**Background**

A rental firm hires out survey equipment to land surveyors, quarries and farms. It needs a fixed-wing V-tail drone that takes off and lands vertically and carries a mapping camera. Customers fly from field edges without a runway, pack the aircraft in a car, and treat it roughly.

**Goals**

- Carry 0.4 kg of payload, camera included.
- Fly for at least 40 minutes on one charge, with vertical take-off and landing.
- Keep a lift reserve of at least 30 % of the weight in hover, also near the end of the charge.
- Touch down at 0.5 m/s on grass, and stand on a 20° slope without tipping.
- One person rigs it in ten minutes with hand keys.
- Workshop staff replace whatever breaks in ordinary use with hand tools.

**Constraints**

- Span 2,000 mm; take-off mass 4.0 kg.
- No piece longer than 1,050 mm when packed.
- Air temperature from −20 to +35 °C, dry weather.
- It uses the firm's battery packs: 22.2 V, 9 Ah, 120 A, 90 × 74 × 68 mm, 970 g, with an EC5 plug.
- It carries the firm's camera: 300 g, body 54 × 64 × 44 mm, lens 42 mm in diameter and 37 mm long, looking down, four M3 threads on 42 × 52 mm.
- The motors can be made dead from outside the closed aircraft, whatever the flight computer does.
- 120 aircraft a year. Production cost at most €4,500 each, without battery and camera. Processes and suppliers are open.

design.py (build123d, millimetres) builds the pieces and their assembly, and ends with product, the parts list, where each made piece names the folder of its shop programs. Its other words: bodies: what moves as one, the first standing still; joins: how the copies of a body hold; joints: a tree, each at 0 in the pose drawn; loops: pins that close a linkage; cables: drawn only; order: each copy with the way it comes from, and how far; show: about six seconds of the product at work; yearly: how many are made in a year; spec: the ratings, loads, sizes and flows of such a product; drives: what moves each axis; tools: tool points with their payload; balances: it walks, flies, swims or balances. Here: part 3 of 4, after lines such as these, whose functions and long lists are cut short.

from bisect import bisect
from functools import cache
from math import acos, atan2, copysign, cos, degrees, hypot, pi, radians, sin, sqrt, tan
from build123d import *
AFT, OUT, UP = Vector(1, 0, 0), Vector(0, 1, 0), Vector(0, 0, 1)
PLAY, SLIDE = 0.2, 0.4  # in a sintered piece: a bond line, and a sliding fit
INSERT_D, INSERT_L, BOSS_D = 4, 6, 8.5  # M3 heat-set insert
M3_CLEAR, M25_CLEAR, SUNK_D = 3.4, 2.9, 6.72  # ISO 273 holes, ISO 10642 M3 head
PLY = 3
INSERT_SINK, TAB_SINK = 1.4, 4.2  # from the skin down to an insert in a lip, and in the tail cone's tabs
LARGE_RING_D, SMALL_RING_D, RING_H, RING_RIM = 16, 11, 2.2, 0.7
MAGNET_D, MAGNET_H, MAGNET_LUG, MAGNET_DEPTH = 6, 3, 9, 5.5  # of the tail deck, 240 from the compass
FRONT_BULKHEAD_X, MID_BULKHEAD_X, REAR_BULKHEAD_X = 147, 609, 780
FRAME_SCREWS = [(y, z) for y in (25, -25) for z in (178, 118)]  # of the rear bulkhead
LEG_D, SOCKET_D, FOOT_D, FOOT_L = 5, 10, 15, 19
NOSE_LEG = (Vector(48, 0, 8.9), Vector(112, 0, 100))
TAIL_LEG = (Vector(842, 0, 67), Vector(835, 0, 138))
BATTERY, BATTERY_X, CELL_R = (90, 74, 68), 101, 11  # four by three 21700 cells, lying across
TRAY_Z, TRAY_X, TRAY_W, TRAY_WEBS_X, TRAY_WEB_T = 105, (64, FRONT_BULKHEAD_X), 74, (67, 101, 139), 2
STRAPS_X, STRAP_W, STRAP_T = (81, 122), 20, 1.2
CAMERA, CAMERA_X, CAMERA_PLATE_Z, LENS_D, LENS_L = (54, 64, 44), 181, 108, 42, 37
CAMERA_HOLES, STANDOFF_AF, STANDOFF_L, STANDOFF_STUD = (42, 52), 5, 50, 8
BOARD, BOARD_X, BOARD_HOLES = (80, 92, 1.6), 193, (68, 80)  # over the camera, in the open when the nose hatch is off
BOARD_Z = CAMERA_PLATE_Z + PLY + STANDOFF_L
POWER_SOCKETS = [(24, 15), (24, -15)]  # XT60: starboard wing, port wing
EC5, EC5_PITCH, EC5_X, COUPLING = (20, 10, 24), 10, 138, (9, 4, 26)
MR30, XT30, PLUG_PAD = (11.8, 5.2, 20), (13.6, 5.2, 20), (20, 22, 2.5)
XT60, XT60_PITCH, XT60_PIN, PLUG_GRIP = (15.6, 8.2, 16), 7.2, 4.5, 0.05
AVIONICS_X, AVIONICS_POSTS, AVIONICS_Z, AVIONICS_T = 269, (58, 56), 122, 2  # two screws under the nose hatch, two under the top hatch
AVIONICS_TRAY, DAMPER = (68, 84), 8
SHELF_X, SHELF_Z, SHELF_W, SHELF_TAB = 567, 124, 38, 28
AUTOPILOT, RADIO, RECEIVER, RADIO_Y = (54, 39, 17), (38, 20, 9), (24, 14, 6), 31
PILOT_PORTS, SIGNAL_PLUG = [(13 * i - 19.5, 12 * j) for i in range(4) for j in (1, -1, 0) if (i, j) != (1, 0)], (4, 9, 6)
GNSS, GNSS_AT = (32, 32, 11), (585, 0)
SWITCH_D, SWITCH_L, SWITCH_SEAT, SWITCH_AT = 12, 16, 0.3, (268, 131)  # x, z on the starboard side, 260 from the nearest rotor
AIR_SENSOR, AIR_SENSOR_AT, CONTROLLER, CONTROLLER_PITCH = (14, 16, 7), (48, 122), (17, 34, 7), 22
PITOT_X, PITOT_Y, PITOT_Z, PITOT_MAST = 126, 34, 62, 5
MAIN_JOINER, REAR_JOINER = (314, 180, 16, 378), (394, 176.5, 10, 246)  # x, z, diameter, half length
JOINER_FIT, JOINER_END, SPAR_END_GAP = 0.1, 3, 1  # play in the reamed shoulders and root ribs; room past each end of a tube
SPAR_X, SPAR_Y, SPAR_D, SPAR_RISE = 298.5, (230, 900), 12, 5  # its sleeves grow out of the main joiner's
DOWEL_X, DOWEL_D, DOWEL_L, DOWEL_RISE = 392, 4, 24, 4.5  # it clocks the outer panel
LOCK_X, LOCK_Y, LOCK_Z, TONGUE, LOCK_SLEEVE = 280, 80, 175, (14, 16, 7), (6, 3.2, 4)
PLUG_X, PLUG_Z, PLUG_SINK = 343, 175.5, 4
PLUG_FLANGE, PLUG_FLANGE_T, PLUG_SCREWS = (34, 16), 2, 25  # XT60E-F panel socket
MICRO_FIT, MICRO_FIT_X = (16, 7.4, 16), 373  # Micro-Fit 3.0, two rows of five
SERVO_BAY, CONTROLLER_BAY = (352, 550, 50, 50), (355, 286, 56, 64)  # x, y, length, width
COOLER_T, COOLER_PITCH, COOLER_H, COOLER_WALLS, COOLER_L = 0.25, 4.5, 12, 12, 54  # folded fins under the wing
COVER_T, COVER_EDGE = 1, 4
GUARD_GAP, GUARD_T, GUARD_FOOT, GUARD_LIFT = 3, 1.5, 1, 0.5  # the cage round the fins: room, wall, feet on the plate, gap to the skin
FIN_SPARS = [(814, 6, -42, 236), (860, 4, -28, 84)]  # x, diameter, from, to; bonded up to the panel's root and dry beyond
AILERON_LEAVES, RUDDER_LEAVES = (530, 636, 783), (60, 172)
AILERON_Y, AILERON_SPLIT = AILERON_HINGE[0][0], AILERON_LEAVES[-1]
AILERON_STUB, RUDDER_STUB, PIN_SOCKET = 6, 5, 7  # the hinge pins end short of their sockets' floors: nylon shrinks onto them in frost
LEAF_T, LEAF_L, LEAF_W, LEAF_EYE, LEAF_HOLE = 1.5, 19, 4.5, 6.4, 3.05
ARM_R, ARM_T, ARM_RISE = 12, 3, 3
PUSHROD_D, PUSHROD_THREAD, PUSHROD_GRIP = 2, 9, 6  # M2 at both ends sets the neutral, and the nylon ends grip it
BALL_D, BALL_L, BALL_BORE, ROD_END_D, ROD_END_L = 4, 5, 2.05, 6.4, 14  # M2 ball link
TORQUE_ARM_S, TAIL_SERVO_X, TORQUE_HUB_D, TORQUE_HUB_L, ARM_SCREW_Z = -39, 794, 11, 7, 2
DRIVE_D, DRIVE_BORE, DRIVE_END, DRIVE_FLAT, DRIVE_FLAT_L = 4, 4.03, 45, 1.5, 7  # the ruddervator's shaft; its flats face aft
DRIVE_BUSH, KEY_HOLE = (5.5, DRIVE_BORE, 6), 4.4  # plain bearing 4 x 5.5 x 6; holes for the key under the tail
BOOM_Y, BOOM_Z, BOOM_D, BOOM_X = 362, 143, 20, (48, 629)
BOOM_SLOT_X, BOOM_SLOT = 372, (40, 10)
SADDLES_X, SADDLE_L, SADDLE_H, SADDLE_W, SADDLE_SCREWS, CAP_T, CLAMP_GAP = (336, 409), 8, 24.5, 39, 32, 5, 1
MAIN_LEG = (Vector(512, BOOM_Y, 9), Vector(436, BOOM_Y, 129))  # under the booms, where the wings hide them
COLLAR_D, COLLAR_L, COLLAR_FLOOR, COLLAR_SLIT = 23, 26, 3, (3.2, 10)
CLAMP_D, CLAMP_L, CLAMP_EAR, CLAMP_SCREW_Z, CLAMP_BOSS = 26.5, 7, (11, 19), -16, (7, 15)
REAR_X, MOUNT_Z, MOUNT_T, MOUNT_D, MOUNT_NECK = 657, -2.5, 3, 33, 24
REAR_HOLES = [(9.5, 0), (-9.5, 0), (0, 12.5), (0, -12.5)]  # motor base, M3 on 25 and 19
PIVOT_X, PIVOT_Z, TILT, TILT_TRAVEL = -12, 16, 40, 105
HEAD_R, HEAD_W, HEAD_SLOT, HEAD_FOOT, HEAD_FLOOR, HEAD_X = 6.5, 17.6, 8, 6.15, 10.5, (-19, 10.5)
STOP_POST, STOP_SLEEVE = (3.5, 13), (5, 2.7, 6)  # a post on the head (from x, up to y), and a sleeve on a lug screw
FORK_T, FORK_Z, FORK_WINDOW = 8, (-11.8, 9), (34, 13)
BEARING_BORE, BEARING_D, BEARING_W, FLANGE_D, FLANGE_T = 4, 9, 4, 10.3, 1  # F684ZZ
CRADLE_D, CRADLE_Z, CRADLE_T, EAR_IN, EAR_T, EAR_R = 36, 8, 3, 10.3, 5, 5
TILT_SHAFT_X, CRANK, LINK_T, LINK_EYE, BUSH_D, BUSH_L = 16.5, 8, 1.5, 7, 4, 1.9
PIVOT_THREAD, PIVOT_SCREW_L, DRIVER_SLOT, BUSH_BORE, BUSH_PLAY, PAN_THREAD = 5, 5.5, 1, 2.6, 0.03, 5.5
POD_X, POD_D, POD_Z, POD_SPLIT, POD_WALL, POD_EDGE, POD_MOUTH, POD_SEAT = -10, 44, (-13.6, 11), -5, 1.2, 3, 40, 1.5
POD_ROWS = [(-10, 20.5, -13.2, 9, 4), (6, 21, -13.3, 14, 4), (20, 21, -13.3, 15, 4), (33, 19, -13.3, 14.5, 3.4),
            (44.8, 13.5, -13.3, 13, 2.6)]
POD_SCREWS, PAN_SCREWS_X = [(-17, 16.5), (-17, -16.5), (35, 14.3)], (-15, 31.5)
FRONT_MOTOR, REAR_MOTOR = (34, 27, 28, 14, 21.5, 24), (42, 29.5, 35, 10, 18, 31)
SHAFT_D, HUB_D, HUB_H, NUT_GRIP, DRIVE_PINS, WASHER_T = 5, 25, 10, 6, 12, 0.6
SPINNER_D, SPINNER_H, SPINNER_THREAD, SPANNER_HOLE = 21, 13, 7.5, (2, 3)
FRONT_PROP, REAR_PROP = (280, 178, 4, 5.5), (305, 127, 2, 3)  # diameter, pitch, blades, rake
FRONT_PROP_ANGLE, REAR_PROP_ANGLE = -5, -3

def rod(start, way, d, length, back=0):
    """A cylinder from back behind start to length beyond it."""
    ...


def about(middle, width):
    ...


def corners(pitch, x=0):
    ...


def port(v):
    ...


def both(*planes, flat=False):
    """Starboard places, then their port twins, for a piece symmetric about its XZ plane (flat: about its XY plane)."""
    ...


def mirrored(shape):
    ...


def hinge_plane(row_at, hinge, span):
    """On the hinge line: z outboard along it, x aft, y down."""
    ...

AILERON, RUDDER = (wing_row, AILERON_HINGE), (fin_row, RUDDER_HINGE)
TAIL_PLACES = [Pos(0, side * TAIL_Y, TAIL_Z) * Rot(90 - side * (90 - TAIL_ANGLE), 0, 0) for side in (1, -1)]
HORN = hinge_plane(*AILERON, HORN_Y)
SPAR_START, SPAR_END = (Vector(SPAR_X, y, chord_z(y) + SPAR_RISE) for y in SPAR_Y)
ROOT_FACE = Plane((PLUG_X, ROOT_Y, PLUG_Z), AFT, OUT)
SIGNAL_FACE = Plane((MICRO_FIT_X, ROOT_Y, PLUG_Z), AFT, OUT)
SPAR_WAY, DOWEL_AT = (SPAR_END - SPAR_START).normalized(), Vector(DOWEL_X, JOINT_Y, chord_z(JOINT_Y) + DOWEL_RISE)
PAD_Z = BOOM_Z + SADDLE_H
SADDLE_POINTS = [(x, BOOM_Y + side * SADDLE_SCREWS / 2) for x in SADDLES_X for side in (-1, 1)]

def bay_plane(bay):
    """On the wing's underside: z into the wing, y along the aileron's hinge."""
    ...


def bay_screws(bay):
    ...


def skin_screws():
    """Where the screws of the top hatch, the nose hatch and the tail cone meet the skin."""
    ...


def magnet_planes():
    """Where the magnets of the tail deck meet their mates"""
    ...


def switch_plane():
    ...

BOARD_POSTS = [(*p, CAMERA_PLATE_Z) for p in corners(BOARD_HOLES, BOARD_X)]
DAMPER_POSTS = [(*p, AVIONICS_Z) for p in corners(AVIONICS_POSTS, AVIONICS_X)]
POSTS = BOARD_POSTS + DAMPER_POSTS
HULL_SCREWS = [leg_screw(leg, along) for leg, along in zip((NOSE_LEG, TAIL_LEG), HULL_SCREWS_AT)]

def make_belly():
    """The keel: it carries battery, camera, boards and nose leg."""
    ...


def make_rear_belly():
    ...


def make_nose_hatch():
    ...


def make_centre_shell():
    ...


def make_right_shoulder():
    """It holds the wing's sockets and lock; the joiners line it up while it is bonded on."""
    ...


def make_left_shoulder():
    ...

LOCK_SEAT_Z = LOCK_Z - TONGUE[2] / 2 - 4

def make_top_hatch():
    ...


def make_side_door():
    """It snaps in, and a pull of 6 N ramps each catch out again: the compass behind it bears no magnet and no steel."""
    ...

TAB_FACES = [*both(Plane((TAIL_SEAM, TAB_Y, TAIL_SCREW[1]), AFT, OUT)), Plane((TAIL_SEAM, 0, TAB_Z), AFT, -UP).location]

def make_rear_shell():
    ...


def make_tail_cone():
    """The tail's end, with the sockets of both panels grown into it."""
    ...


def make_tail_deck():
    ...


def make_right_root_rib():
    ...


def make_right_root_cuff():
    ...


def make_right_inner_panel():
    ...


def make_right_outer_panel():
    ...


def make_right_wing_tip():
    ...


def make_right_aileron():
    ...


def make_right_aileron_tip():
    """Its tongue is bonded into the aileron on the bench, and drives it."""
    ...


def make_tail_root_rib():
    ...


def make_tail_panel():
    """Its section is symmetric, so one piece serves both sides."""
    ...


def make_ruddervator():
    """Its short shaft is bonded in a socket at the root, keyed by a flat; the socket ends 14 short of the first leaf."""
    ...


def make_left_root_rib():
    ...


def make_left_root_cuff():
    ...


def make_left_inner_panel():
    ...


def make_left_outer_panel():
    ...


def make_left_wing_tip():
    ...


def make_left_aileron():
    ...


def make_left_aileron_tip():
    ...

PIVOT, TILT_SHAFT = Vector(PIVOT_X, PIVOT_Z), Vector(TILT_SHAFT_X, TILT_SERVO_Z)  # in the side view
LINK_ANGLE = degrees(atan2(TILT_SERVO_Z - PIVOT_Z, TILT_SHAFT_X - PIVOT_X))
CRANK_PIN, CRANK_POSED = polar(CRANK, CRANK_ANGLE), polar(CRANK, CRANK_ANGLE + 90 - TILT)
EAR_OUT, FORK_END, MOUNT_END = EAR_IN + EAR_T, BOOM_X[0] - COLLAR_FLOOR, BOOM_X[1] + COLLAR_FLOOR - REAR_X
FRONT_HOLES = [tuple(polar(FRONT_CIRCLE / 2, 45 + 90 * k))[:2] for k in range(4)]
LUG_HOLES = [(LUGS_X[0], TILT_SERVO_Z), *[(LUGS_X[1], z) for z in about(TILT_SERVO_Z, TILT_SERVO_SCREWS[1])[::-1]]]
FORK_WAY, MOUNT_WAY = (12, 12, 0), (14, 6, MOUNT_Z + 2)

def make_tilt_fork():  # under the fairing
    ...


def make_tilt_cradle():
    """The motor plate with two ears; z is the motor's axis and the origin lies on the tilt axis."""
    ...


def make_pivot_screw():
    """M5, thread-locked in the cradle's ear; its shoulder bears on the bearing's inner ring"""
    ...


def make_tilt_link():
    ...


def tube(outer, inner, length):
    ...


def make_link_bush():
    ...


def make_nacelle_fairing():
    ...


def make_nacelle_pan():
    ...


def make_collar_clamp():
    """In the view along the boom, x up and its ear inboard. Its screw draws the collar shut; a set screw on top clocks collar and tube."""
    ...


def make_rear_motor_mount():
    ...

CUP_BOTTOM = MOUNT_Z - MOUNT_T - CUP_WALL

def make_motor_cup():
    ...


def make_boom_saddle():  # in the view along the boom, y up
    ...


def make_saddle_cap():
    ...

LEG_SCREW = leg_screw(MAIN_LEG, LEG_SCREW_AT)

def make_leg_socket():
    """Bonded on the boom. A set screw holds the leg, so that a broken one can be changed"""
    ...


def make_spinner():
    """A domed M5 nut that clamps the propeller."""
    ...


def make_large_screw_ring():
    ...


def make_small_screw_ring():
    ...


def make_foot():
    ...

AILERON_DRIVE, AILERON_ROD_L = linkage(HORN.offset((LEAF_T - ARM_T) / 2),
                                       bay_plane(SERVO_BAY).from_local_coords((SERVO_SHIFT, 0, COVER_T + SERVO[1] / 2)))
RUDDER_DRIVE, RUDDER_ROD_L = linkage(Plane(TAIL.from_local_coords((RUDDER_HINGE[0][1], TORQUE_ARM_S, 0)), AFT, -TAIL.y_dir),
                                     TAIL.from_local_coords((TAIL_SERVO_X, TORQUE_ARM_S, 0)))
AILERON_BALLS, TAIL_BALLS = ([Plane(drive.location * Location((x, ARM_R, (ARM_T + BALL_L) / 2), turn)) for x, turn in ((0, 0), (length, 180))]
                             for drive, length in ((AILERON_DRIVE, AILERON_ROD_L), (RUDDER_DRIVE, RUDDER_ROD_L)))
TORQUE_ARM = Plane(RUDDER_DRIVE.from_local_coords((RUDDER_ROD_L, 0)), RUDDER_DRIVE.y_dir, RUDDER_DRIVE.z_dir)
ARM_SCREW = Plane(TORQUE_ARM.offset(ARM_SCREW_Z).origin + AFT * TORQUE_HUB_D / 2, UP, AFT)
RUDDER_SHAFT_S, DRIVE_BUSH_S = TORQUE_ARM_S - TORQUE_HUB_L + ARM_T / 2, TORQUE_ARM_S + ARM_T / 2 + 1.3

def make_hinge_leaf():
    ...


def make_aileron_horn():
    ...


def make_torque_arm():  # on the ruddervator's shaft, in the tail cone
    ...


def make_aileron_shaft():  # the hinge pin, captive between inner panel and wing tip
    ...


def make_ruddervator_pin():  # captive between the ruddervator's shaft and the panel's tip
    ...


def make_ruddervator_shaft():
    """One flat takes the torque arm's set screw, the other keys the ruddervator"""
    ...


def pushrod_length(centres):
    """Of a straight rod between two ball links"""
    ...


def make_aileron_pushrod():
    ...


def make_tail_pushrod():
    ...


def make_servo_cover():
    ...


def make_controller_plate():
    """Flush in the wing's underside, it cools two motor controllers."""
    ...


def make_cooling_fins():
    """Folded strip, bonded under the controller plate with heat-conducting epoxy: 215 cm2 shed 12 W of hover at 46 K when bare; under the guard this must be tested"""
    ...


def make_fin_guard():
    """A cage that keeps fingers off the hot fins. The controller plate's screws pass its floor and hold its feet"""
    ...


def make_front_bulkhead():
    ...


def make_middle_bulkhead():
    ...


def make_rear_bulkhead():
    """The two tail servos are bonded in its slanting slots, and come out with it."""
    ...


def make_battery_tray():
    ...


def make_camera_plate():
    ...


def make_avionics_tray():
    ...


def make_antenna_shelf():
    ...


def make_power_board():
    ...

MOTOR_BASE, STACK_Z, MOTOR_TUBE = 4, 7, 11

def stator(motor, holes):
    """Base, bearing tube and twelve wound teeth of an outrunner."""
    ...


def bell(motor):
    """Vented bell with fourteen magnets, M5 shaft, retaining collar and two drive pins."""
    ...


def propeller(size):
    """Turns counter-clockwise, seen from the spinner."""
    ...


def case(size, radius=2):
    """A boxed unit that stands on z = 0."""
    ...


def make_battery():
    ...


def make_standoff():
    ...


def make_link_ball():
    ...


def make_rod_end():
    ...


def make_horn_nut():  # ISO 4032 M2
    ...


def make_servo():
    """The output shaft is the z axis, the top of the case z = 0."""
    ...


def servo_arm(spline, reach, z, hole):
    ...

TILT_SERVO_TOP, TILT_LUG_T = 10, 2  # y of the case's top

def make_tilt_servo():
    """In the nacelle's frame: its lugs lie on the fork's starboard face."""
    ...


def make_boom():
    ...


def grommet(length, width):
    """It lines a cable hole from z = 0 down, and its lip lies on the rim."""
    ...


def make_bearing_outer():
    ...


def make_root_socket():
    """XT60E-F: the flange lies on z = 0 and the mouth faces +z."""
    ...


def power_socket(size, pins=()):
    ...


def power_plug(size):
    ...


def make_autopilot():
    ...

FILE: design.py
def signal_plug(grip):
    """A latching 1.25 mm plug, keyed by a rib; half of it stands in its socket."""
    with BuildPart() as part:
        Box(SIGNAL_PLUG[0] + grip, SIGNAL_PLUG[1] + grip, SIGNAL_PLUG[2])
        Box(SIGNAL_PLUG[0] / 2 + 1, SIGNAL_PLUG[1] / 2, SIGNAL_PLUG[2], align=(Align.MIN, Align.CENTER, Align.CENTER))
    return part.part


def make_arming_switch():
    with BuildPart() as part:
        add([rod((0, 0), -UP, SWITCH_D, SWITCH_L), rod((0, 0), UP, SWITCH_D + 2, 1), rod((0, 0), UP, SWITCH_D - 4, 2)])
    return part.part


def make_camera():
    with BuildPart() as part:
        add([case(CAMERA, 3), rod((0, 0), -UP, LENS_D, LENS_L)])
        add([rod(p, UP, 3, 6) for p in corners(CAMERA_HOLES)] + [rod((0, 0, -LENS_L), UP, LENS_D - 8, 2)], mode=Mode.SUBTRACT)
    return part.part


def make_battery_strap():
    with BuildPart() as part:
        with BuildSketch(Plane.YZ):
            RectangleRounded(TRAY_W + 2 * STRAP_T, BATTERY[2] + PLY + 2 * STRAP_T, STRAP_T)
            Rectangle(TRAY_W, BATTERY[2] + PLY, mode=Mode.SUBTRACT)
        extrude(amount=STRAP_W / 2, both=True)
    return part.part


def make_damper():
    with BuildPart() as part:
        add([rod((0, 0), UP, DAMPER, DAMPER), rod((0, 0), -UP, 3, 5)])
        add(rod((0, 0, DAMPER), -UP, 3, 5), mode=Mode.SUBTRACT)
    return part.part


def make_pitot_probe():
    with BuildPart() as part:
        add([rod((0, 0), UP, PITOT_MAST, 25, back=3), rod((0, 0), -AFT, 3.5, 28)])
        add([rod((0, 0), UP, 2, 25, back=1), rod((0, 0), -AFT, 1.5, 28)], mode=Mode.SUBTRACT)
    return part.part


def screw(d, length, head, key):
    """head: its outline from the shank up, as radius and height."""
    top = head[-1][1]
    with BuildPart() as part:
        with BuildSketch(Plane.XZ):
            Polygon((0, -length), (0.38 * d, -length), (d / 2, 0.12 * d - length), *head, (0, top), align=None)
        revolve()
        with BuildSketch(Plane.XY.offset(top)):
            RegularPolygon(key / 2, 6, major_radius=False)
        extrude(amount=-0.4 * d, mode=Mode.SUBTRACT)
    return part.part


def cap_screw(d, length):  # ISO 4762
    r = {2: 1.9, 2.5: 2.25, 3: 2.75}[d]
    return screw(d, length, [(d / 2, 0), (r, 0), (r, d)], d - 0.5)


def button_screw(d, length):  # ISO 7380
    r = {2.5: 2.35, 3: 2.85}[d]
    return screw(d, length, [(d / 2, 0), (r, 0), (r, 0.1 * d), (0.8 * r, 0.36 * d), (0.45 * r, 0.55 * d)], d - 1)


def sunk_screw(length):  # ISO 10642 M3
    return screw(3, length, [(1.5, 1.5 - SUNK_D / 2), (SUNK_D / 2, 0)], 2)


def set_screw(length):  # ISO 4026 M3
    return screw(3, length, [(1.5, 0)], 1.5)


def tapping_screw(length):
    with BuildPart() as part:
        with BuildSketch(Plane.XZ):
            Polygon((0, -length), (0.2, -length), (1.1, 1.8 - length), (1.1, 0), (2.1, 0), (2.1, 1.1), (1.4, 1.8), (0, 1.8), align=None)
        revolve()
        with Locations(Location((0, 0, 1.8)), Location((0, 0, 1.8), 90)):
            Box(2.2, 0.5, 1.8, mode=Mode.SUBTRACT)
    return part.part


# ---------------------------------------------------------------- assembly: starboard copies come first, then port

def facing(point, way):
    return Plane(point, z_dir=way)


def each(places, *within):
    return [place * (spot.location if isinstance(spot, Plane) else spot) for place in places for spot in within]


def beside(point, y):
    """A point of the nacelle's side view, at y, facing outward."""
    return Plane((point.X, y, point.Y), AFT, OUT * copysign(1, y))


def joiner(x, z, d, half):
    return facing((x, -half, z), OUT).location * tube(d, d - 2, 2 * half)


def joiner_plugs(x, z, d, half):
    """Soft plugs in a joiner's ends centre it between the wings, and give way if the bores come out short"""
    plug = tube(d - 2 + PLAY, 0, 4 * JOINER_END)
    return [place * plug for place in both(facing((x, half + JOINER_END, z), -OUT))]


def tail_spar(x, d, start, end):
    return facing((x, start, 0), OUT).location * tube(d, d - 2, end - start)


def leg_rod(leg):
    return tube(LEG_D, 0, (leg[1] - leg[0]).length)


CLAMPS_X = (FORK_END + COLLAR_L - CLAMP_L / 2, REAR_X + MOUNT_END - COLLAR_L + CLAMP_L / 2)
BOOMS = [Pos(0, side * BOOM_Y, BOOM_Z) for side in (1, -1)]
CRADLES = each(BOOMS, Pos(PIVOT_X, 0, PIVOT_Z) * Rot(0, TILT - 90, 0))
FRONT_MOTORS, REAR_MOTORS = each(CRADLES, Pos(0, 0, CRADLE_Z + CRADLE_T)), each(BOOMS, Pos(REAR_X, 0, MOUNT_Z))
FRONT_HUBS = each(FRONT_MOTORS, Pos(0, 0, FRONT_MOTOR[1]) * Rot(0, 0, FRONT_PROP_ANGLE))
REAR_HUBS = each(REAR_MOTORS, Pos(0, 0, REAR_MOTOR[1]) * Rot(0, 0, 90 + REAR_PROP_ANGLE))
BEARINGS = each(BOOMS, *[beside(PIVOT, side * (HEAD_W / 2 + FLANGE_T)) for side in (1, -1)])
LINK_PINS = each(BOOMS, beside(TILT_SHAFT + CRANK_POSED, EAR_OUT), beside(PIVOT + CRANK_POSED, EAR_OUT))
CLAMPS = both(*[Plane((x, BOOM_Y, BOOM_Z), UP, -AFT) for x in CLAMPS_X], flat=True)
SADDLES = each(BOOMS, *[Plane.YZ.offset(x) for x in SADDLES_X])
LEGS = [facing(foot, top - foot).location for foot, top in (NOSE_LEG, TAIL_LEG, MAIN_LEG, map(port, MAIN_LEG))]
LEG_SCREWS = [boom * BOOMS[0].inverse() * LEG_SCREW.location for boom in BOOMS] + [p.location for p in HULL_SCREWS]
DRIVES, BALLS = (AILERON_DRIVE, RUDDER_DRIVE), both(*AILERON_BALLS, *TAIL_BALLS)
ROOT_SOCKETS = both(ROOT_FACE.offset(-PLUG_SINK))
SOCKETS = [Location((BOARD_X + x, y, BOARD_Z + BOARD[2]), 90) for x, y in POWER_SOCKETS]
MAIN_PLUG = Plane((EC5_X, 0, TRAY_Z + PLY + BATTERY[2] + PLUG_PAD[2] + EC5[1] / 2), OUT, -AFT)
COUPLINGS = [Plane((355, 262, 182), AFT, OUT), Plane((344, 496, 185.5), AFT, OUT), Plane((722, 29, 148), UP, AFT)]  # tilt, aileron, tail
COOLED = bay_plane(CONTROLLER_BAY)
FEED_PLUGS, MOTOR_PLUGS = ([Plane(COOLED.from_local_coords((x, y, COVER_T + 4.5)), COOLED.x_dir, COOLED.y_dir) for x in about(0, CONTROLLER_PITCH)]
                           for y in (-CONTROLLER[1] / 2 - 4 - XT30[2], CONTROLLER[1] / 2 + 4))
TRAY_TOP = AVIONICS_Z + DAMPER + AVIONICS_T
SPINNER_SEAT, OVER = Location((0, 0, HUB_H + WASHER_T), 45), Rot(180, 0, 0)

if __name__ == "__main__":
    top_screws, nose_screws, tail_screws = skin_screws()
    deck_magnets = [p.offset(z) for z in (-MAGNET_H, 0) for p in magnet_planes()]
    cooler = OVER * Rot(0, 0, 90) * Pos(-COOLER_PITCH * (COOLER_WALLS - 1) / 2, -COOLER_L / 2)
    cover_screws = [Plane(bay_plane(bay).location * Pos(*p, -foot) * OVER)
                    for bay, foot in ((CONTROLLER_BAY, GUARD_FOOT), (SERVO_BAY, 0)) for p in bay_screws(bay)]
    servo_cases = [Plane(p.origin, way, p.z_dir).offset(-ARM_RISE) for p, way in zip(DRIVES, (bay_plane(SERVO_BAY).x_dir, AFT))]
    servo_arms = [Plane(p.origin, p.y_dir, p.z_dir).offset(-ARM_RISE) for p in DRIVES]
    link_middle = beside((PIVOT + TILT_SHAFT) / 2 + CRANK_POSED, EAR_OUT + BUSH_L / 2).location * Rot(0, 0, -LINK_ANGLE)
    lugs = [beside(Vector(p), FORK_T / 2 + TILT_LUG_T) for p in LUG_HOLES]
    insert, tapping = tube(INSERT_D, 3, -INSERT_L), tapping_screw(6.5)

    def put(piece, places):
        return [(place.location if isinstance(place, Plane) else place) * piece for place in places]

    assembly = Compound(children=[
        make_belly(),  # Belly-1
        make_rear_belly(),  # Rear belly-1
        make_nose_hatch(),  # Nose hatch-1
        make_centre_shell(),  # Centre shell-1
        make_right_shoulder(),  # Right shoulder-1
        make_left_shoulder(),  # Left shoulder-1
        make_top_hatch(),  # Top hatch-1
        make_side_door(),  # Side door-1
        make_rear_shell(),  # Rear shell-1

        make_tail_cone(),  # Tail cone-1
        make_tail_deck(),  # Tail deck-1
        Plane.YZ.offset(FRONT_BULKHEAD_X).location * make_front_bulkhead(),  # Front bulkhead-1
        Plane.YZ.offset(MID_BULKHEAD_X).location * make_middle_bulkhead(),  # Middle bulkhead-1
        Plane.YZ.offset(REAR_BULKHEAD_X).location * make_rear_bulkhead(),  # Rear bulkhead-1
        *put(make_large_screw_ring(), top_screws),  # Large screw ring
        *put(make_small_screw_ring(), nose_screws + tail_screws),  # Small screw ring
        *put(sunk_screw(10), [p.offset(RING_H) for p in top_screws + nose_screws + tail_screws]),  # Hatch screw
        *put(insert, [p.offset(-INSERT_SINK) for p in top_screws + nose_screws] + [p.offset(-TAB_SINK) for p in tail_screws]),  # Hatch insert
        *put(tube(MAGNET_D, 0, MAGNET_H), deck_magnets),  # Deck magnet
        *put(tapping_screw(9.5), [facing((REAR_BULKHEAD_X, y, z), -AFT) for y, z in FRAME_SCREWS]),  # Bulkhead screw
        LEGS[0] * leg_rod(NOSE_LEG),  # Nose leg-1
        LEGS[1] * leg_rod(TAIL_LEG),  # Tail leg-1
        *put(leg_rod(MAIN_LEG), LEGS[2:]),  # Main leg
        *put(make_leg_socket(), BOOMS),  # Leg socket
        *put(insert, LEG_SCREWS),  # Leg insert
        *put(set_screw(6), each(LEG_SCREWS, Pos(0, 0, -0.5))),  # Leg screw
        *put(make_foot(), LEGS),  # Foot

        Pos(sum(TRAY_X) / 2, 0, TRAY_Z) * make_battery_tray(),  # Battery tray-1
        Pos(BATTERY_X, 0, TRAY_Z + PLY) * make_battery(),  # Battery-1
        *put(make_battery_strap(), [Pos(x, 0, TRAY_Z + (PLY + BATTERY[2]) / 2) for x in STRAPS_X]),  # Battery strap
        *put(insert, [Pos(*post) for post in POSTS]),  # Post insert
        Pos(CAMERA_X, 0, CAMERA_PLATE_Z) * make_camera_plate(),  # Camera plate-1
        Pos(CAMERA_X, 0, CAMERA_PLATE_Z + PLY) * make_camera(),  # Camera-1
        *put(button_screw(3, 8), [Pos(*p, CAMERA_PLATE_Z) * OVER for p in corners(CAMERA_HOLES, CAMERA_X)]),  # Camera screw
        *put(make_standoff(), [Pos(x, y, z + PLY) for x, y, z in BOARD_POSTS]),  # Standoff
        Pos(BOARD_X, 0, BOARD_Z) * make_power_board(),  # Power board-1
        *put(power_socket(XT60, about(0, XT60_PITCH)), SOCKETS),  # Power socket
        *put(power_plug(XT60), each(SOCKETS, Pos(0, 0, XT60[2]))),  # Power plug
        Pos(sum(STRAPS_X) / 2, 0, TRAY_Z + PLY + BATTERY[2]) * case(PLUG_PAD),  # Plug pad-1
        MAIN_PLUG.location * power_socket(EC5),  # Battery socket-1
        MAIN_PLUG.offset(EC5[2]).location * power_plug(EC5),  # Battery plug-1
        *put(button_screw(3, 6), [Pos(x, y, BOARD_Z + BOARD[2]) for x, y, _ in BOARD_POSTS]
             + [Pos(x, y, TRAY_TOP) for x, y, _ in DAMPER_POSTS]),  # Board screw
        *put(make_damper(), [Pos(*post) for post in DAMPER_POSTS]),  # Damper
        Pos(AVIONICS_X, 0, AVIONICS_Z + DAMPER) * make_avionics_tray(),  # Avionics tray-1
        Pos(AVIONICS_X, 0, TRAY_TOP) * make_autopilot(),  # Autopilot-1
        *put(signal_plug(PLUG_GRIP), [Pos(AVIONICS_X + x, y, TRAY_TOP + AUTOPILOT[2]) for x, y in PILOT_PORTS]),  # Signal plug
        Pos(AVIONICS_X, RADIO_Y, TRAY_TOP) * case(RADIO),  # Telemetry radio-1
        Pos(AVIONICS_X, -RADIO_Y, TRAY_TOP) * case(RECEIVER),  # Control receiver-1
        Pos(MID_BULKHEAD_X, 0, SHELF_Z) * make_antenna_shelf(),  # Antenna shelf-1
        Pos(*GNSS_AT, SHELF_Z + PLY) * case(GNSS, 4),  # Satellite receiver-1
        switch_plane().location * make_arming_switch(),  # Arming switch-1
        Plane((FRONT_BULKHEAD_X, *AIR_SENSOR_AT), OUT, -AFT).location * case(AIR_SENSOR),  # Airspeed sensor-1
        Pos(PITOT_X, PITOT_Y, PITOT_Z) * make_pitot_probe(),  # Pitot probe-1

        joiner(*MAIN_JOINER),  # Main joiner-1
        joiner(*REAR_JOINER),  # Rear joiner-1
        *joiner_plugs(*MAIN_JOINER),  # Main joiner plug
        *joiner_plugs(*REAR_JOINER),  # Rear joiner plug
        *put(tube(SPAR_D, SPAR_D - 2, (SPAR_END - SPAR_START).length), both(facing(SPAR_START, SPAR_END - SPAR_START))),  # Wing spar
        *put(tube(DOWEL_D, DOWEL_D - 2, DOWEL_L), both(facing(DOWEL_AT, SPAR_WAY).offset(-DOWEL_L / 2))),  # Panel dowel
        make_right_root_rib(),  # Right root rib-1
        make_left_root_rib(),  # Left root rib-1
        make_right_root_cuff(),  # Right root cuff-1
        make_left_root_cuff(),  # Left root cuff-1
        make_right_inner_panel(),  # Right inner panel-1
        make_left_inner_panel(),  # Left inner panel-1
        make_right_outer_panel(),  # Right outer panel-1
        make_left_outer_panel(),  # Left outer panel-1
        make_right_wing_tip(),  # Right wing tip-1
        make_left_wing_tip(),  # Left wing tip-1
        make_right_aileron(),  # Right aileron-1
        make_left_aileron(),  # Left aileron-1
        make_right_aileron_tip(),  # Right aileron tip-1
        make_left_aileron_tip(),  # Left aileron tip-1
        *put(insert, both(facing((LOCK_X, LOCK_Y, LOCK_Z - TONGUE[2] / 2), -UP))),  # Lock insert
        *put(cap_screw(3, 10), both(facing((LOCK_X, LOCK_Y, LOCK_SEAT_Z), -UP))),  # Wing lock screw
        *put(tube(*LOCK_SLEEVE), both(facing((LOCK_X, LOCK_Y, LOCK_SEAT_Z), UP))),  # Lock sleeve
        *put(power_plug(XT60), both(ROOT_FACE)),  # Root plug
        *put(make_root_socket(), ROOT_SOCKETS),  # Root socket
        *put(power_plug(MICRO_FIT), both(SIGNAL_FACE)),  # Root signal plug
        *put(power_socket(MICRO_FIT), both(SIGNAL_FACE.offset(-MICRO_FIT[2]))),  # Root signal socket
        *put(tapping, each(ROOT_SOCKETS, *[Pos(x, 0, PLUG_FLANGE_T) for x in about(0, PLUG_SCREWS)])),  # Connector screw
        *put(make_controller_plate(), both(COOLED.offset(COVER_T / 2), flat=True)),  # Controller plate
        *put(case(CONTROLLER), each(both(COOLED), *[Pos(x, 0, COVER_T) for x in about(0, CONTROLLER_PITCH)])),  # Motor controller
        *put(make_cooling_fins(), each(both(COOLED), cooler)),  # Cooling fins
        *put(make_fin_guard(), each(both(COOLED), OVER)),  # Fin guard
        *put(case(XT30), both(*FEED_PLUGS)),  # Feed coupling
        *put(case(MR30), both(*MOTOR_PLUGS)),  # Motor coupling
        *put(make_servo_cover(), both(bay_plane(SERVO_BAY).offset(COVER_T / 2), flat=True)),  # Servo cover
        *put(tapping, both(*cover_screws)),  # Cover screw

        *put(make_tail_root_rib(), TAIL_PLACES),  # Tail root rib
        *put(make_tail_panel(), TAIL_PLACES),  # Tail panel
        *put(make_ruddervator(), TAIL_PLACES),  # Ruddervator
        *put(tail_spar(*FIN_SPARS[0]), TAIL_PLACES),  # Tail spar
        *put(tail_spar(*FIN_SPARS[1]), TAIL_PLACES),  # Tail rear spar
        *put(make_hinge_leaf(), both(*[hinge_plane(*AILERON, y) for y in AILERON_LEAVES], flat=True)
             + each(TAIL_PLACES, *[hinge_plane(*RUDDER, s) for s in RUDDER_LEAVES])),  # Hinge leaf
        *put(make_aileron_shaft(), both(hinge_plane(*AILERON, AILERON_Y - AILERON_STUB + PLAY))),  # Aileron shaft
        *put(make_ruddervator_shaft(), each(TAIL_PLACES, hinge_plane(*RUDDER, RUDDER_SHAFT_S))),  # Ruddervator shaft
        *put(make_ruddervator_pin(), each(TAIL_PLACES, hinge_plane(*RUDDER, DRIVE_END + PLAY))),  # Ruddervator pin
        *put(tube(*DRIVE_BUSH), each(TAIL_PLACES, hinge_plane(*RUDDER, DRIVE_BUSH_S))),  # Shaft bush
        *put(make_aileron_horn(), both(Plane(HORN.origin, AILERON_DRIVE.x_dir, HORN.z_dir), flat=True)),  # Aileron horn
        *put(make_torque_arm(), both(TORQUE_ARM)),  # Torque arm
        *put(set_screw(4), both(ARM_SCREW)),  # Arm set screw
        *put(make_servo(), both(*servo_cases)),  # Servo
        *put(servo_arm(4, ARM_R, about(ARM_RISE, ARM_T), PUSHROD_D), both(*servo_arms)),  # Servo arm
        *put(case(COUPLING, 1), both(*COUPLINGS)),  # Servo coupling
        *put(make_aileron_pushrod(), each(BALLS[0::4], Plane.YZ.offset(ROD_END_L - PUSHROD_GRIP))),  # Aileron pushrod
        *put(make_tail_pushrod(), each(BALLS[2::4], Plane.YZ.offset(ROD_END_L - PUSHROD_GRIP))),  # Tail pushrod
        *put(make_rod_end(), BALLS),  # Rod end
        *put(make_link_ball(), BALLS),  # Link ball
        *put(cap_screw(2, 8), each([p for k, p in enumerate(BALLS) if k % 4 != 1], Pos(0, 0, BALL_L / 2))),  # Ball link screw
        *put(cap_screw(2, 10), each(BALLS[1::4], Pos(0, 0, BALL_L / 2))),  # Horn screw
        *put(make_horn_nut(), each(BALLS[1::4], Pos(0, 0, -BALL_L / 2 - LEAF_T) * OVER)),  # Horn nut

        *put(make_boom(), BOOMS),  # Boom
        *put(grommet(*BOOM_SLOT), each(BOOMS, Pos(BOOM_SLOT_X, 0, BOOM_D / 2))),  # Boom grommet
        *put(grommet(*FORK_WAY[:2]), each(BOOMS, Plane((BOOM_X[0], 0, FORK_WAY[2]), OUT, AFT))),  # Fork grommet
        *put(grommet(*MOUNT_WAY[:2]), each(BOOMS, Plane((BOOM_X[1], 0, MOUNT_WAY[2]), OUT, -AFT))),  # Mount grommet
        *put(make_boom_saddle(), SADDLES),  # Boom saddle
        *put(make_saddle_cap(), SADDLES),  # Saddle cap
        *put(insert, both(*[facing((x, y, PAD_Z), -UP) for x, y in SADDLE_POINTS])),  # Saddle insert
        *put(cap_screw(3, 35), both(*[facing((x, y, BOOM_Z - CAP_T), -UP) for x, y in SADDLE_POINTS])),  # Saddle screw
        *put(make_collar_clamp(), CLAMPS),  # Collar clamp
        *put(cap_screw(2.5, 10), each(CLAMPS, facing((CLAMP_EAR[0] / 2, CLAMP_SCREW_Z), AFT))),  # Clamp screw
        *put(set_screw(6), each(CLAMPS, facing((CLAMP_BOSS[1] - 0.3, 0), AFT))),  # Clocking screw
        *put(make_tilt_fork(), BOOMS),  # Tilt fork
        *put(make_tilt_cradle(), CRADLES),  # Tilt cradle
        *put(make_bearing_outer(), each(BEARINGS, OVER)),  # Tilt bearing outer
        *put(tube(5.6, BEARING_BORE, BEARING_W), each(BEARINGS, OVER)),  # Tilt bearing inner
        *put(make_pivot_screw(), BEARINGS),  # Pivot screw
        *put(make_tilt_servo(), BOOMS),  # Tilt servo
        *put(servo_arm(5, CRANK, (0.3, EAR_OUT - TILT_SERVO_TOP), 2.5),
             each(BOOMS, Plane(beside(TILT_SHAFT, TILT_SERVO_TOP).origin, (CRANK_POSED.X, 0, CRANK_POSED.Y), OUT))),  # Tilt servo arm
        *put(cap_screw(2.5, 8), each(BOOMS, *lugs[:2])),  # Servo screw
        *put(tube(*STOP_SLEEVE), each(BOOMS, lugs[2])),  # Stop sleeve
        *put(cap_screw(2.5, 16), each(BOOMS, lugs[2].offset(STOP_SLEEVE[2]))),  # Stop screw
        *put(make_tilt_link(), each(BOOMS, link_middle)),  # Tilt link
        *put(make_link_bush(), LINK_PINS),  # Link bush
        *put(button_screw(2.5, 6), each(LINK_PINS, Pos(0, 0, BUSH_L))),  # Link screw
        *put(make_nacelle_fairing(), BOOMS),  # Nacelle fairing
        *put(make_nacelle_pan(), BOOMS),  # Nacelle pan
        *put(button_screw(2.5, 6), each(BOOMS, facing((PAN_SCREWS_X[0], 0, POD_Z[0]), -UP), facing((PAN_SCREWS_X[1], 0, POD_ROWS[3][2]), -UP))),  # Pan screw
        *put(tapping, each(BOOMS, *[facing((x, y, POD_SPLIT - POD_SEAT), -UP) for x, y in POD_SCREWS])),  # Fairing screw
        *put(stator(FRONT_MOTOR, FRONT_HOLES), FRONT_MOTORS),  # Front motor stator
        *put(bell(FRONT_MOTOR), each(FRONT_HUBS, Pos(0, 0, -FRONT_MOTOR[1]))),  # Front motor bell
        *put(sunk_screw(6), each(CRADLES, *[facing((x, y, CRADLE_Z), -UP) for x, y in FRONT_HOLES])),  # Front motor screw
        *put(make_rear_motor_mount(), each(BOOMS, Pos(REAR_X, 0, 0))),  # Rear motor mount
        *put(make_motor_cup(), each(BOOMS, Pos(REAR_X, 0, 0))),  # Motor cup
        *put(stator(REAR_MOTOR, REAR_HOLES), REAR_MOTORS),  # Rear motor stator
        *put(bell(REAR_MOTOR), each(REAR_HUBS, Pos(0, 0, -REAR_MOTOR[1]))),  # Rear motor bell
        *put(button_screw(3, 8), each(BOOMS, *[facing((REAR_X + x, y, CUP_BOTTOM), -UP) for x, y in REAR_HOLES])),  # Rear motor screw
        FRONT_HUBS[0] * propeller(FRONT_PROP),  # Front propeller CCW-1
        FRONT_HUBS[1] * mirrored(propeller(FRONT_PROP)),  # Front propeller CW-1
        REAR_HUBS[0] * mirrored(propeller(REAR_PROP)),  # Rear propeller CW-1
        REAR_HUBS[1] * propeller(REAR_PROP),  # Rear propeller CCW-1
        *put(tube(10, 5.3, WASHER_T), each(FRONT_HUBS + REAR_HUBS, Pos(0, 0, HUB_H))),  # Lock washer
        *put(make_spinner(), each(FRONT_HUBS, SPINNER_SEAT)),  # Front spinner
        *put(make_spinner(), each(REAR_HUBS, SPINNER_SEAT)),  # Rear spinner
    ])


# ---------------------------------------------------------------- product

SILVER, PEARL, BLACK, DARK, CARBON = "#9fa0a5 paint", "#dededf paint", "black anodised", "#2e2e30 plastic", "#151516 plastic"
HANDS = ("Right", "Left")
WING_PIECES = ("root rib", "root cuff", "inner panel", "outer panel", "wing tip", "aileron", "aileron tip")


def thread(d, start, way, length, male=False):
    return {"male": male, "d": d, "pitch": {2: 0.4, 2.5: 0.45, 3: 0.5, 5: 0.8}[d], "from": list(Vector(start)), "to": list(Vector(start) + way * length)}


def made(material, finish, *names, **more):
    return {name: {"folder": name.lower().replace(" ", "_"), "material": material, "finish": finish, **more} for name in names}


def unit(name, finish, grams, material="ABS", **more):
    return {"bought": name, "finish": finish, "grams": grams, "material": material, **more}


def carbon(name, grams):
    return unit(name, CARBON, grams, "carbon fibre")


def glass_rod(leg):
    length = round((leg[1] - leg[0]).length)
    return unit(f"glass fibre rod 5 x {length}, black", CARBON, round(0.039 * length, 1), "glass fibre")


def pushrod_threads(centres):
    return [thread(2, (0, 0, z), way, PUSHROD_THREAD, True) for z, way in ((0, UP), (pushrod_length(centres), -UP))]


def motor_unit(end, name, motor, holes, grams):
    base, shaft = [thread(3, p, UP, MOTOR_BASE) for p in holes], [thread(5, (0, 0, motor[1] + HUB_H - 2), UP, NUT_GRIP + 2, True)]
    return {f"{end} motor stator": unit(name, "#3a2a22 paint", grams[0], "aluminium 6061-T6", threads=base),
            f"{end} motor bell": unit(name, "#38383c paint", grams[1], "steel C45", threads=shaft)}


SURFACE_SERVO, TILT_SERVO_NAME = "digital servo 8 mm metal gears 7.4 V 0.5 Nm", "digital servo 15 mm steel gears sealed 7.4 V 2.2 Nm"
pieces = {
    **made("PA12", SILVER, "Belly", "Rear belly", "Nose hatch", "Centre shell", "Top hatch", "Side door", "Rear shell", "Tail cone",
           "Right shoulder", "Left shoulder", "Tail deck", "Tail panel", "Ruddervator", "Nacelle fairing"),
    **made("PA12", PEARL, *[f"{hand} {name}" for hand in HANDS for name in WING_PIECES[1:]]),
    **made("PA12", DARK, "Right root rib", "Left root rib", "Tail root rib", "Nacelle pan", "Leg socket", "Fin guard"),
    **made("plywood", "plywood", "Front bulkhead", "Middle bulkhead", "Rear bulkhead", "Battery tray", "Camera plate", "Avionics tray",
           "Antenna shelf"),
    **made("phenolic laminate", DARK, "Hinge leaf", "Aileron horn"),
    **made("ABS", "#dededf plastic", "Servo cover"),
    **made("aluminium 5052-H32", "aluminium", "Controller plate"),
    **made("aluminium 3003-H14", "aluminium", "Cooling fins"),
    **made("aluminium 7075-T6", "aluminium", "Aileron shaft", "Ruddervator shaft", "Ruddervator pin"),
    **made("aluminium 6061-T6", "aluminium", "Large screw ring", "Small screw ring"),
    **made("aluminium 6061-T6", BLACK, "Front spinner", folder="spinner", threads=[thread(5, (0, 0), UP, SPINNER_THREAD)]),
    **made("aluminium 6061-T6", "aluminium", "Rear spinner", folder="spinner", threads=[thread(5, (0, 0), UP, SPINNER_THREAD)]),
    **made("aluminium 6061-T6", "aluminium", "Torque arm", threads=[thread(2, (ARM_R, 0, ARM_T / 2), -UP, ARM_T)]
           + [thread(3, (0, side * TORQUE_HUB_D / 2, ARM_SCREW_Z), OUT * -side, 3.5) for side in (1, -1)]),
    **made("aluminium 6061-T6", BLACK, "Boom saddle", "Saddle cap", "Rear motor mount", "Motor cup"),
    **made("aluminium 6061-T6", BLACK, "Collar clamp",
           threads=[thread(3, (CLAMP_BOSS[1], 0), -AFT, 3.5), thread(2.5, (-1, CLAMP_SCREW_Z), -AFT, 4.5)]),
    **made("aluminium 6061-T6", BLACK, "Tilt fork", threads=[thread(2.5, (x, FORK_T / 2, z), -OUT, FORK_T) for x, z in LUG_HOLES]
           + [thread(2.5, (x, 0, FORK_Z[0]), UP, PAN_THREAD) for x in PAN_SCREWS_X]),
    **made("aluminium 6061-T6", BLACK, "Tilt cradle", threads=[thread(5, OUT * side * EAR_OUT, OUT * -side, EAR_T) for side in (1, -1)]
           + [thread(2.5, (CRANK_PIN.X, EAR_OUT, CRANK_PIN.Y), -OUT, EAR_T)]),
    **made("stainless steel 303", "stainless steel", "Pivot screw", threads=[thread(5, (0, 0), UP, PIVOT_SCREW_L, True)]),
    **made("stainless steel 304", "stainless steel", "Tilt link"),
    **made("stainless steel 304", "stainless steel", "Aileron pushrod", threads=pushrod_threads(AILERON_ROD_L)),
    **made("stainless steel 304", "stainless steel", "Tail pushrod", threads=pushrod_threads(RUDDER_ROD_L)),
    **made("phosphor bronze", "bronze", "Link bush"),
    **made("rubber EPDM", "black rubber", "Foot"),
    **made("FR4", "green plastic", "Power board"),

    **motor_unit("Front", "brushless outrunner motor 2814 550 rpm/V 22 V 570 W", FRONT_MOTOR, FRONT_HOLES, (53, 37)),
    **motor_unit("Rear", "brushless outrunner motor 3510 500 rpm/V 22 V 520 W", REAR_MOTOR, REAR_HOLES, (56, 41)),
    **{f"Front propeller {way}": unit(f"propeller 11 x 7 four blades {way}", "#77787b plastic", 30, "PA6-GF30") for way in ("CW", "CCW")},
    **{f"Rear propeller {way}": unit(f"propeller 12 x 5 two blades {way}", "#77787b plastic", 19, "PA6-GF30") for way in ("CW", "CCW")},
    "Motor controller": unit("brushless speed controller 6S 40 A", "black plastic", 12),
    "Tilt servo": unit(TILT_SERVO_NAME, BLACK, 40, "aluminium 6061-T6"),
    "Tilt servo arm": unit(TILT_SERVO_NAME, BLACK, 2, "aluminium 6061-T6", threads=[thread(2.5, (CRANK, 0, EAR_OUT - TILT_SERVO_TOP), -UP, 4.8)]),
    "Servo": unit(SURFACE_SERVO, "aluminium", 8.5, "aluminium 6061-T6"),
    "Servo arm": unit(SURFACE_SERVO, "red paint", 0.8, "aluminium 6061-T6", threads=[thread(2, (ARM_R, 0, ARM_RISE + ARM_T / 2), -UP, ARM_T)]),
    "Rod end": unit("ball link M2", "black plastic", 0.2, "PA6-GF30", threads=[thread(2, (ROD_END_L, 0), -AFT, PUSHROD_THREAD)]),
    "Link ball": unit("ball link M2", "brass", 0.25, "brass C360"),
    "Shaft bush": unit("polymer plain bearing 4 x 5.5 x 6", DARK, 0.1, "PA6-GF30"),
    "Stop sleeve": unit("steel spacer 5 x 2.7 x 6", "stainless steel", 0.7, "stainless steel 303"),
    "Lock sleeve": unit("steel spacer 6 x 3.2 x 4", "stainless steel", 0.6, "stainless steel 303"),
    "Wing lock screw": unit("self-locking socket cap screw M3 x 10 with nylon patch", "blackened steel", 1, "bolt steel 23MnB4",
                            threads=[thread(3, (0, 0), -UP, 10, True)]),
    "Standoff": unit("hexagon standoff M3 x 50 male-female", "aluminium", 2.9, "aluminium 6061-T6",
                     threads=[thread(3, (0, 0), -UP, STANDOFF_STUD, True), thread(3, (0, 0, STANDOFF_L), -UP, STANDOFF_STUD)]),
    "Tilt bearing outer": unit("flanged ball bearing F684ZZ 4 x 9 x 4", "steel", 0.9, "stainless steel 420"),
    "Tilt bearing inner": unit("flanged ball bearing F684ZZ 4 x 9 x 4", "steel", 0.3, "stainless steel 420"),
    "Lock washer": unit("serrated lock washer DIN 6798 A 5.3", "steel", 0.3, "spring steel"),
    "Fork grommet": unit("rubber grommet 12 x 10", "black rubber", 0.2, "rubber"),
    "Mount grommet": unit("oval rubber grommet 14 x 6", "black rubber", 0.2, "rubber"),
    "Boom grommet": unit("oval rubber grommet 40 x 10", "black rubber", 0.6, "rubber"),
    "Boom": carbon("carbon fibre tube 20 h9 x 18, cut and drilled", 53),  # its supplier cuts the slot and the two holes
    "Main joiner": carbon("carbon fibre tube 16 h9 x 14", 55),
    "Rear joiner": carbon("carbon fibre tube 10 h9 x 8", 21),
    "Main joiner plug": unit("foam cord 14 x 12", "black rubber", 0.1, "foam"),
    "Rear joiner plug": unit("foam cord 8 x 12", "black rubber", 0.05, "foam"),
    "Wing spar": carbon("carbon fibre tube 12 x 10", 35.5),
    "Panel dowel": carbon("carbon fibre tube 4 x 2 x 24", 0.35),
    "Tail spar": carbon("carbon fibre tube 6 x 4", 6.7),
    "Tail rear spar": carbon("carbon fibre tube 4 x 2", 1.6),
    "Nose leg": glass_rod(NOSE_LEG), "Main leg": glass_rod(MAIN_LEG), "Tail leg": glass_rod(TAIL_LEG),
    "Battery": unit("lithium-ion battery pack 6S2P of tabless 21700 cells 22.2 V 9 Ah 120 A with fuse, protection and thermistor", "blue plastic", 970),
    "Battery strap": unit("hook-and-loop strap 20 x 350", "red fabric", 4.5, "fabric", flexible=True),
    "Camera": unit("mapping camera 24 MP with 25 mm lens 5 V 4 W", "black plastic", 300, "aluminium 6061-T6",
                   threads=[thread(3, p, UP, 6) for p in corners(CAMERA_HOLES)]),
    "Autopilot": unit("autopilot with gyroscopes, accelerometers, barometer and 14 outputs 5 V 2.5 W", "#24558c plastic", 42),
    "Telemetry radio": unit("telemetry radio 868 MHz with antenna 5 V 0.5 W", "black plastic", 15),
    "Control receiver": unit("control receiver 2.4 GHz with antenna 5 V 0.3 W", "black plastic", 4),
    "Satellite receiver": unit("GNSS receiver with compass 5 V 0.3 W", "black plastic", 16),
    "Airspeed sensor": unit("differential pressure sensor 5 V", "black plastic", 3),
    "Pitot probe": unit("pitot probe with mast", "aluminium", 2, "aluminium 6061-T6"),
    "Arming switch": unit("latching push switch two poles 36 V 2 A", "red plastic", 3),
    "Damper": unit("silicone gel damper 8 x 8 M3 male-female 0.8 N/mm", "blue rubber", 1.5, "silicone",  # the tray rides at 33 Hz, the rotors at 105
                   threads=[thread(3, (0, 0), -UP, 5, True), thread(3, (0, 0, DAMPER), -UP, 5)]),
    "Power socket": unit("XT60 board connector 60 A", "yellow plastic", 3.5, "PA6"),
    "Power plug": unit("XT60 cable plug 60 A", "yellow plastic", 3.5, "PA6"),
    "Battery socket": unit("EC5 cable connector 120 A", "blue plastic", 7, "PA6"),
    "Battery plug": unit("EC5 cable plug 120 A", "blue plastic", 8, "PA6"),
    "Plug pad": unit("self-adhesive foam pad 20 x 22", "black rubber", 0.2, "foam"),
    "Servo coupling": unit("servo plug and socket three poles with clip", "black plastic", 1, "PA6"),
    "Signal plug": unit("latching cable plug 1.25 mm six poles", "white plastic", 0.2, "PA6"),
    "Root plug": unit("XT60 cable plug 60 A", "yellow plastic", 3.5, "PA6"),
    "Root socket": unit("XT60E-F panel socket 60 A", "yellow plastic", 6, "PA6"),
    "Root signal plug": unit("Micro-Fit 3.0 latching cable plug ten poles 5 A", "black plastic", 2, "PA6"),
    "Root signal socket": unit("Micro-Fit 3.0 panel socket ten poles 5 A", "black plastic", 2, "PA6"),
    "Feed coupling": unit("XT30 (2+2) plug and socket 30 A with two signal poles", "black plastic", 3, "PA6"),
    "Motor coupling": unit("MR30 plug and socket three poles 30 A", "yellow plastic", 2.5, "PA6"),

    **{name: {"bought": size} for size, names in {
        "INSERT M3x6": ("Hatch insert", "Post insert", "Lock insert", "Saddle insert", "Leg insert"),
        "TAPPING 2.2x6.5": ("Connector screw", "Cover screw", "Fairing screw"),
        "ISO7380 M3x8": ("Camera screw", "Rear motor screw"), "ISO7380 M3x6": ("Board screw",), "ISO7380 M2.5x6": ("Link screw", "Pan screw"),
        "ISO10642 M3x10": ("Hatch screw",), "ISO10642 M3x6": ("Front motor screw",),
        "ISO4762 M3x35": ("Saddle screw",), "ISO4762 M2.5x16": ("Stop screw",),
        "ISO4762 M2x8": ("Ball link screw",), "ISO4762 M2x10": ("Horn screw",), "ISO4032 M2": ("Horn nut",),
        "ISO4762 M2.5x10": ("Clamp screw",), "ISO4762 M2.5x8": ("Servo screw",),
        "ISO4026 M3x4": ("Arm set screw",), "ISO4026 M3x6": ("Clocking screw", "Leg screw"), "MAGNET 6x3": ("Deck magnet",),
        "TAPPING 2.2x9.5": ("Bulkhead screw",)}.items() for name in names},
}


def of(name, side=0, count=1, skip=0):
    """The copies of a piece on one side (0 starboard, 1 port)."""
    return [f"{name}-{skip + side * count + k + 1}" for k in range(count)]


def ones(*names, side=0):
    return [f"{name}-{side + 1}" for name in names]


def join(how, copies, *others):
    return [[a, b, how] for a in copies for b in others]


def step(copies, way, travel=30):
    return {"put": copies, "from": list(way), "travel": travel}


def group(name, first, *steps):
    return {"group": name, "steps": [{"put": [first]}, *steps]}


def hinge(name, on, moves, at, axis, **more):
    return {"name": name, "type": "hinge", "on": on, "moves": moves, "at": list(at), "axis": list(axis), **more}


def cable(d, colour, *points, side=0):
    """points: x, y, z, then the direction if it isn't the one between the neighbours; a body's name may lead."""
    rows = [p if isinstance(p[0], str) else ("frame", *p) for p in points]
    spots = [Vector(row[1:4]) for row in rows]
    ways = [row[4] if len(row) > 4 else spots[min(k + 1, len(rows) - 1)] - spots[max(k - 1, 0)] for k, row in enumerate(rows)]
    turn = port if side else Vector
    return {"d": d, "finish": f"{colour} rubber",
            "through": [[row[0], list(turn(spot)), list(turn(Vector(way).normalized()))] for row, spot, way in zip(rows, spots, ways)]}


def leads(d, colours, *points, side=0):
    """Single wires side by side along one way."""
    wires, across = [[] for _ in colours], AFT
    for body, spot, way in cable(d, None, *points)["through"]:
        if abs(way[1]) < 0.9:
            across = Vector(way).cross(OUT).normalized()
        for k, wire in enumerate(wires):
            wire.append((body, *(Vector(spot) + across * d * (k - (len(colours) - 1) / 2)), way))
    return [cable(d, colour, *wire, side=side) for colour, wire in zip(colours, wires)]


bodies, joints, loops, drives = {"frame": ["Belly-1"]}, [], [], []
SKIN_SCREWS, LEG_NAMES = [p for planes in skin_screws() for p in planes], ["Nose leg-1", "Tail leg-1", *of("Main leg", count=2)]
joins = [
    *join("glue", ones("Belly", "Rear belly", "Rear shell", "Right shoulder", "Left shoulder", "Arming switch"), "Centre shell-1"),
    ["Side door-1", "Centre shell-1", "snap"],
    *join("glue", ones("Belly", "Rear shell"), "Rear belly-1"),
    *join("glue", ones("Front bulkhead", "Battery tray", "Pitot probe"), "Belly-1"),
    *join("glue", ones("Rear shell", "Antenna shelf"), "Middle bulkhead-1"),
    *join("glue", of("Deck magnet", 0, 2) + of("Shaft bush", count=2), "Tail cone-1"),
    *join("glue", of("Deck magnet", 1, 2), "Tail deck-1"),
    *[[a, b, "magnet"] for a, b in zip(of("Deck magnet", 1, 2), of("Deck magnet", 0, 2))],
    *[[foot, leg, "glue"] for foot, leg in zip(of("Foot", count=4), LEG_NAMES)],
    *[link for name in ("Main joiner", "Rear joiner") for link in join("press", of(f"{name} plug", count=2), f"{name}-1")],
    *join("solder", of("Power socket", count=2), "Power board-1"),
    # These sit on foam tape and peel off
    *join("glue", ones("Autopilot", "Telemetry radio", "Control receiver"), "Avionics tray-1"),
    ["Satellite receiver-1", "Antenna shelf-1", "glue"], ["Airspeed sensor-1", "Front bulkhead-1", "glue"],
    *join("glue", ones("Battery", "Battery plug"), "Plug pad-1"),
    # All inserts are knurled and melted in
    *[link for k, shell in enumerate(ones("Centre shell", "Belly")) for link in join("press", of("Hatch insert", k, 2), shell)],
    *join("press", of("Hatch insert", count=len(TAB_FACES), skip=4), "Tail cone-1"),
    *join("press", of("Post insert", count=len(POSTS)), "Belly-1"),
    *[link for k, shell in ((3, "Belly-1"), (4, "Tail cone-1"))  # the screws have medium locking compound
      for link in ([f"Leg insert-{k}", shell, "press"], [f"Leg screw-{k}", f"Leg insert-{k}", "glue"])],
    # Plugs hold by their latches and contact springs and part by hand
    *join("press", of("Signal plug", count=len(PILOT_PORTS)), "Autopilot-1"), ["Battery plug-1", "Battery socket-1", "press"],
    *[[a, b, "press"] for a, b in zip(of("Power plug", count=2), of("Power socket", count=2))],
    *join("tie", of("Battery strap", count=2), "Battery-1", "Battery tray-1"),  # closed by hook and loop
]
order = [
    {"put": ["Belly-1"]},
    step(of("Post insert", count=len(POSTS)), UP),
    *[step([f"Hatch insert-{k + 1}"], SKIN_SCREWS[k].z_dir) for k in (2, 3)],
    step(["Leg insert-3"], OUT, 60),
    step(["Pitot probe-1"], -UP),
    step(["Front bulkhead-1"], UP, 80), step(["Airspeed sensor-1"], UP), step(["Battery tray-1"], UP),
    group("centre", "Centre shell-1", *[step([f"Hatch insert-{k + 1}"], SKIN_SCREWS[k].z_dir) for k in (0, 1)],
          *[move for side, way in enumerate((OUT, -OUT)) for move in (
              step([f"{HANDS[side]} shoulder-1"], way), step(ones("Root socket", "Root signal socket", side=side), way),
              step(of("Connector screw", side, 2), way), step(ones("Lock sleeve", side=side), -UP))]),
    step(["Rear belly-1"], AFT), step(["@centre"], AFT, 400), step(["Arming switch-1"], switch_plane().z_dir),
    # The electronics go into the bonded hull through its hatches, and come out the same way.
    step(of("Damper", count=4), UP, 100),
    group("avionics", "Avionics tray-1", step(ones("Autopilot", "Telemetry radio", "Control receiver"), UP),
          step(of("Signal plug", count=len(PILOT_PORTS)), UP)),
    {"put": ["@avionics"], "path": [list(UP), list(AFT * (BOARD_X - AVIONICS_X)), list(UP * 100)]}, step(of("Board screw", 1, 4), UP, 100),
    group("camera", "Camera plate-1", step(["Camera-1"], UP, 50), step(of("Camera screw", count=4), -UP)),
    step(["@camera"], UP, 150), step(of("Standoff", count=4), UP, 110),
    group("power", "Power board-1", step(of("Power socket", count=2), UP)),
    step(["@power"], UP, 60), step(of("Board screw", 0, 4), UP), step(of("Power plug", count=2), UP),
    group("rear", "Rear shell-1", step(["Middle bulkhead-1"], -AFT), step(["Antenna shelf-1"], -AFT),
          step(ones("Satellite receiver"), UP, 15)),
    step(["@rear"], AFT, 80),
    step(ones("Main joiner", "Rear joiner"), OUT, 500),
    *[step(ones("Main joiner plug", "Rear joiner plug", side=side), way) for side, way in enumerate((OUT, -OUT))],
]
deck_up = magnet_planes()[0].z_dir
tail_steps = [*[step([f"Hatch insert-{k + 1}"], SKIN_SCREWS[k].z_dir) for k in (4, 5, 6)], step(of("Deck magnet", 0, 2), deck_up),
              step(["Leg insert-4"], OUT, 60)]
frame_steps, link_steps = [], []
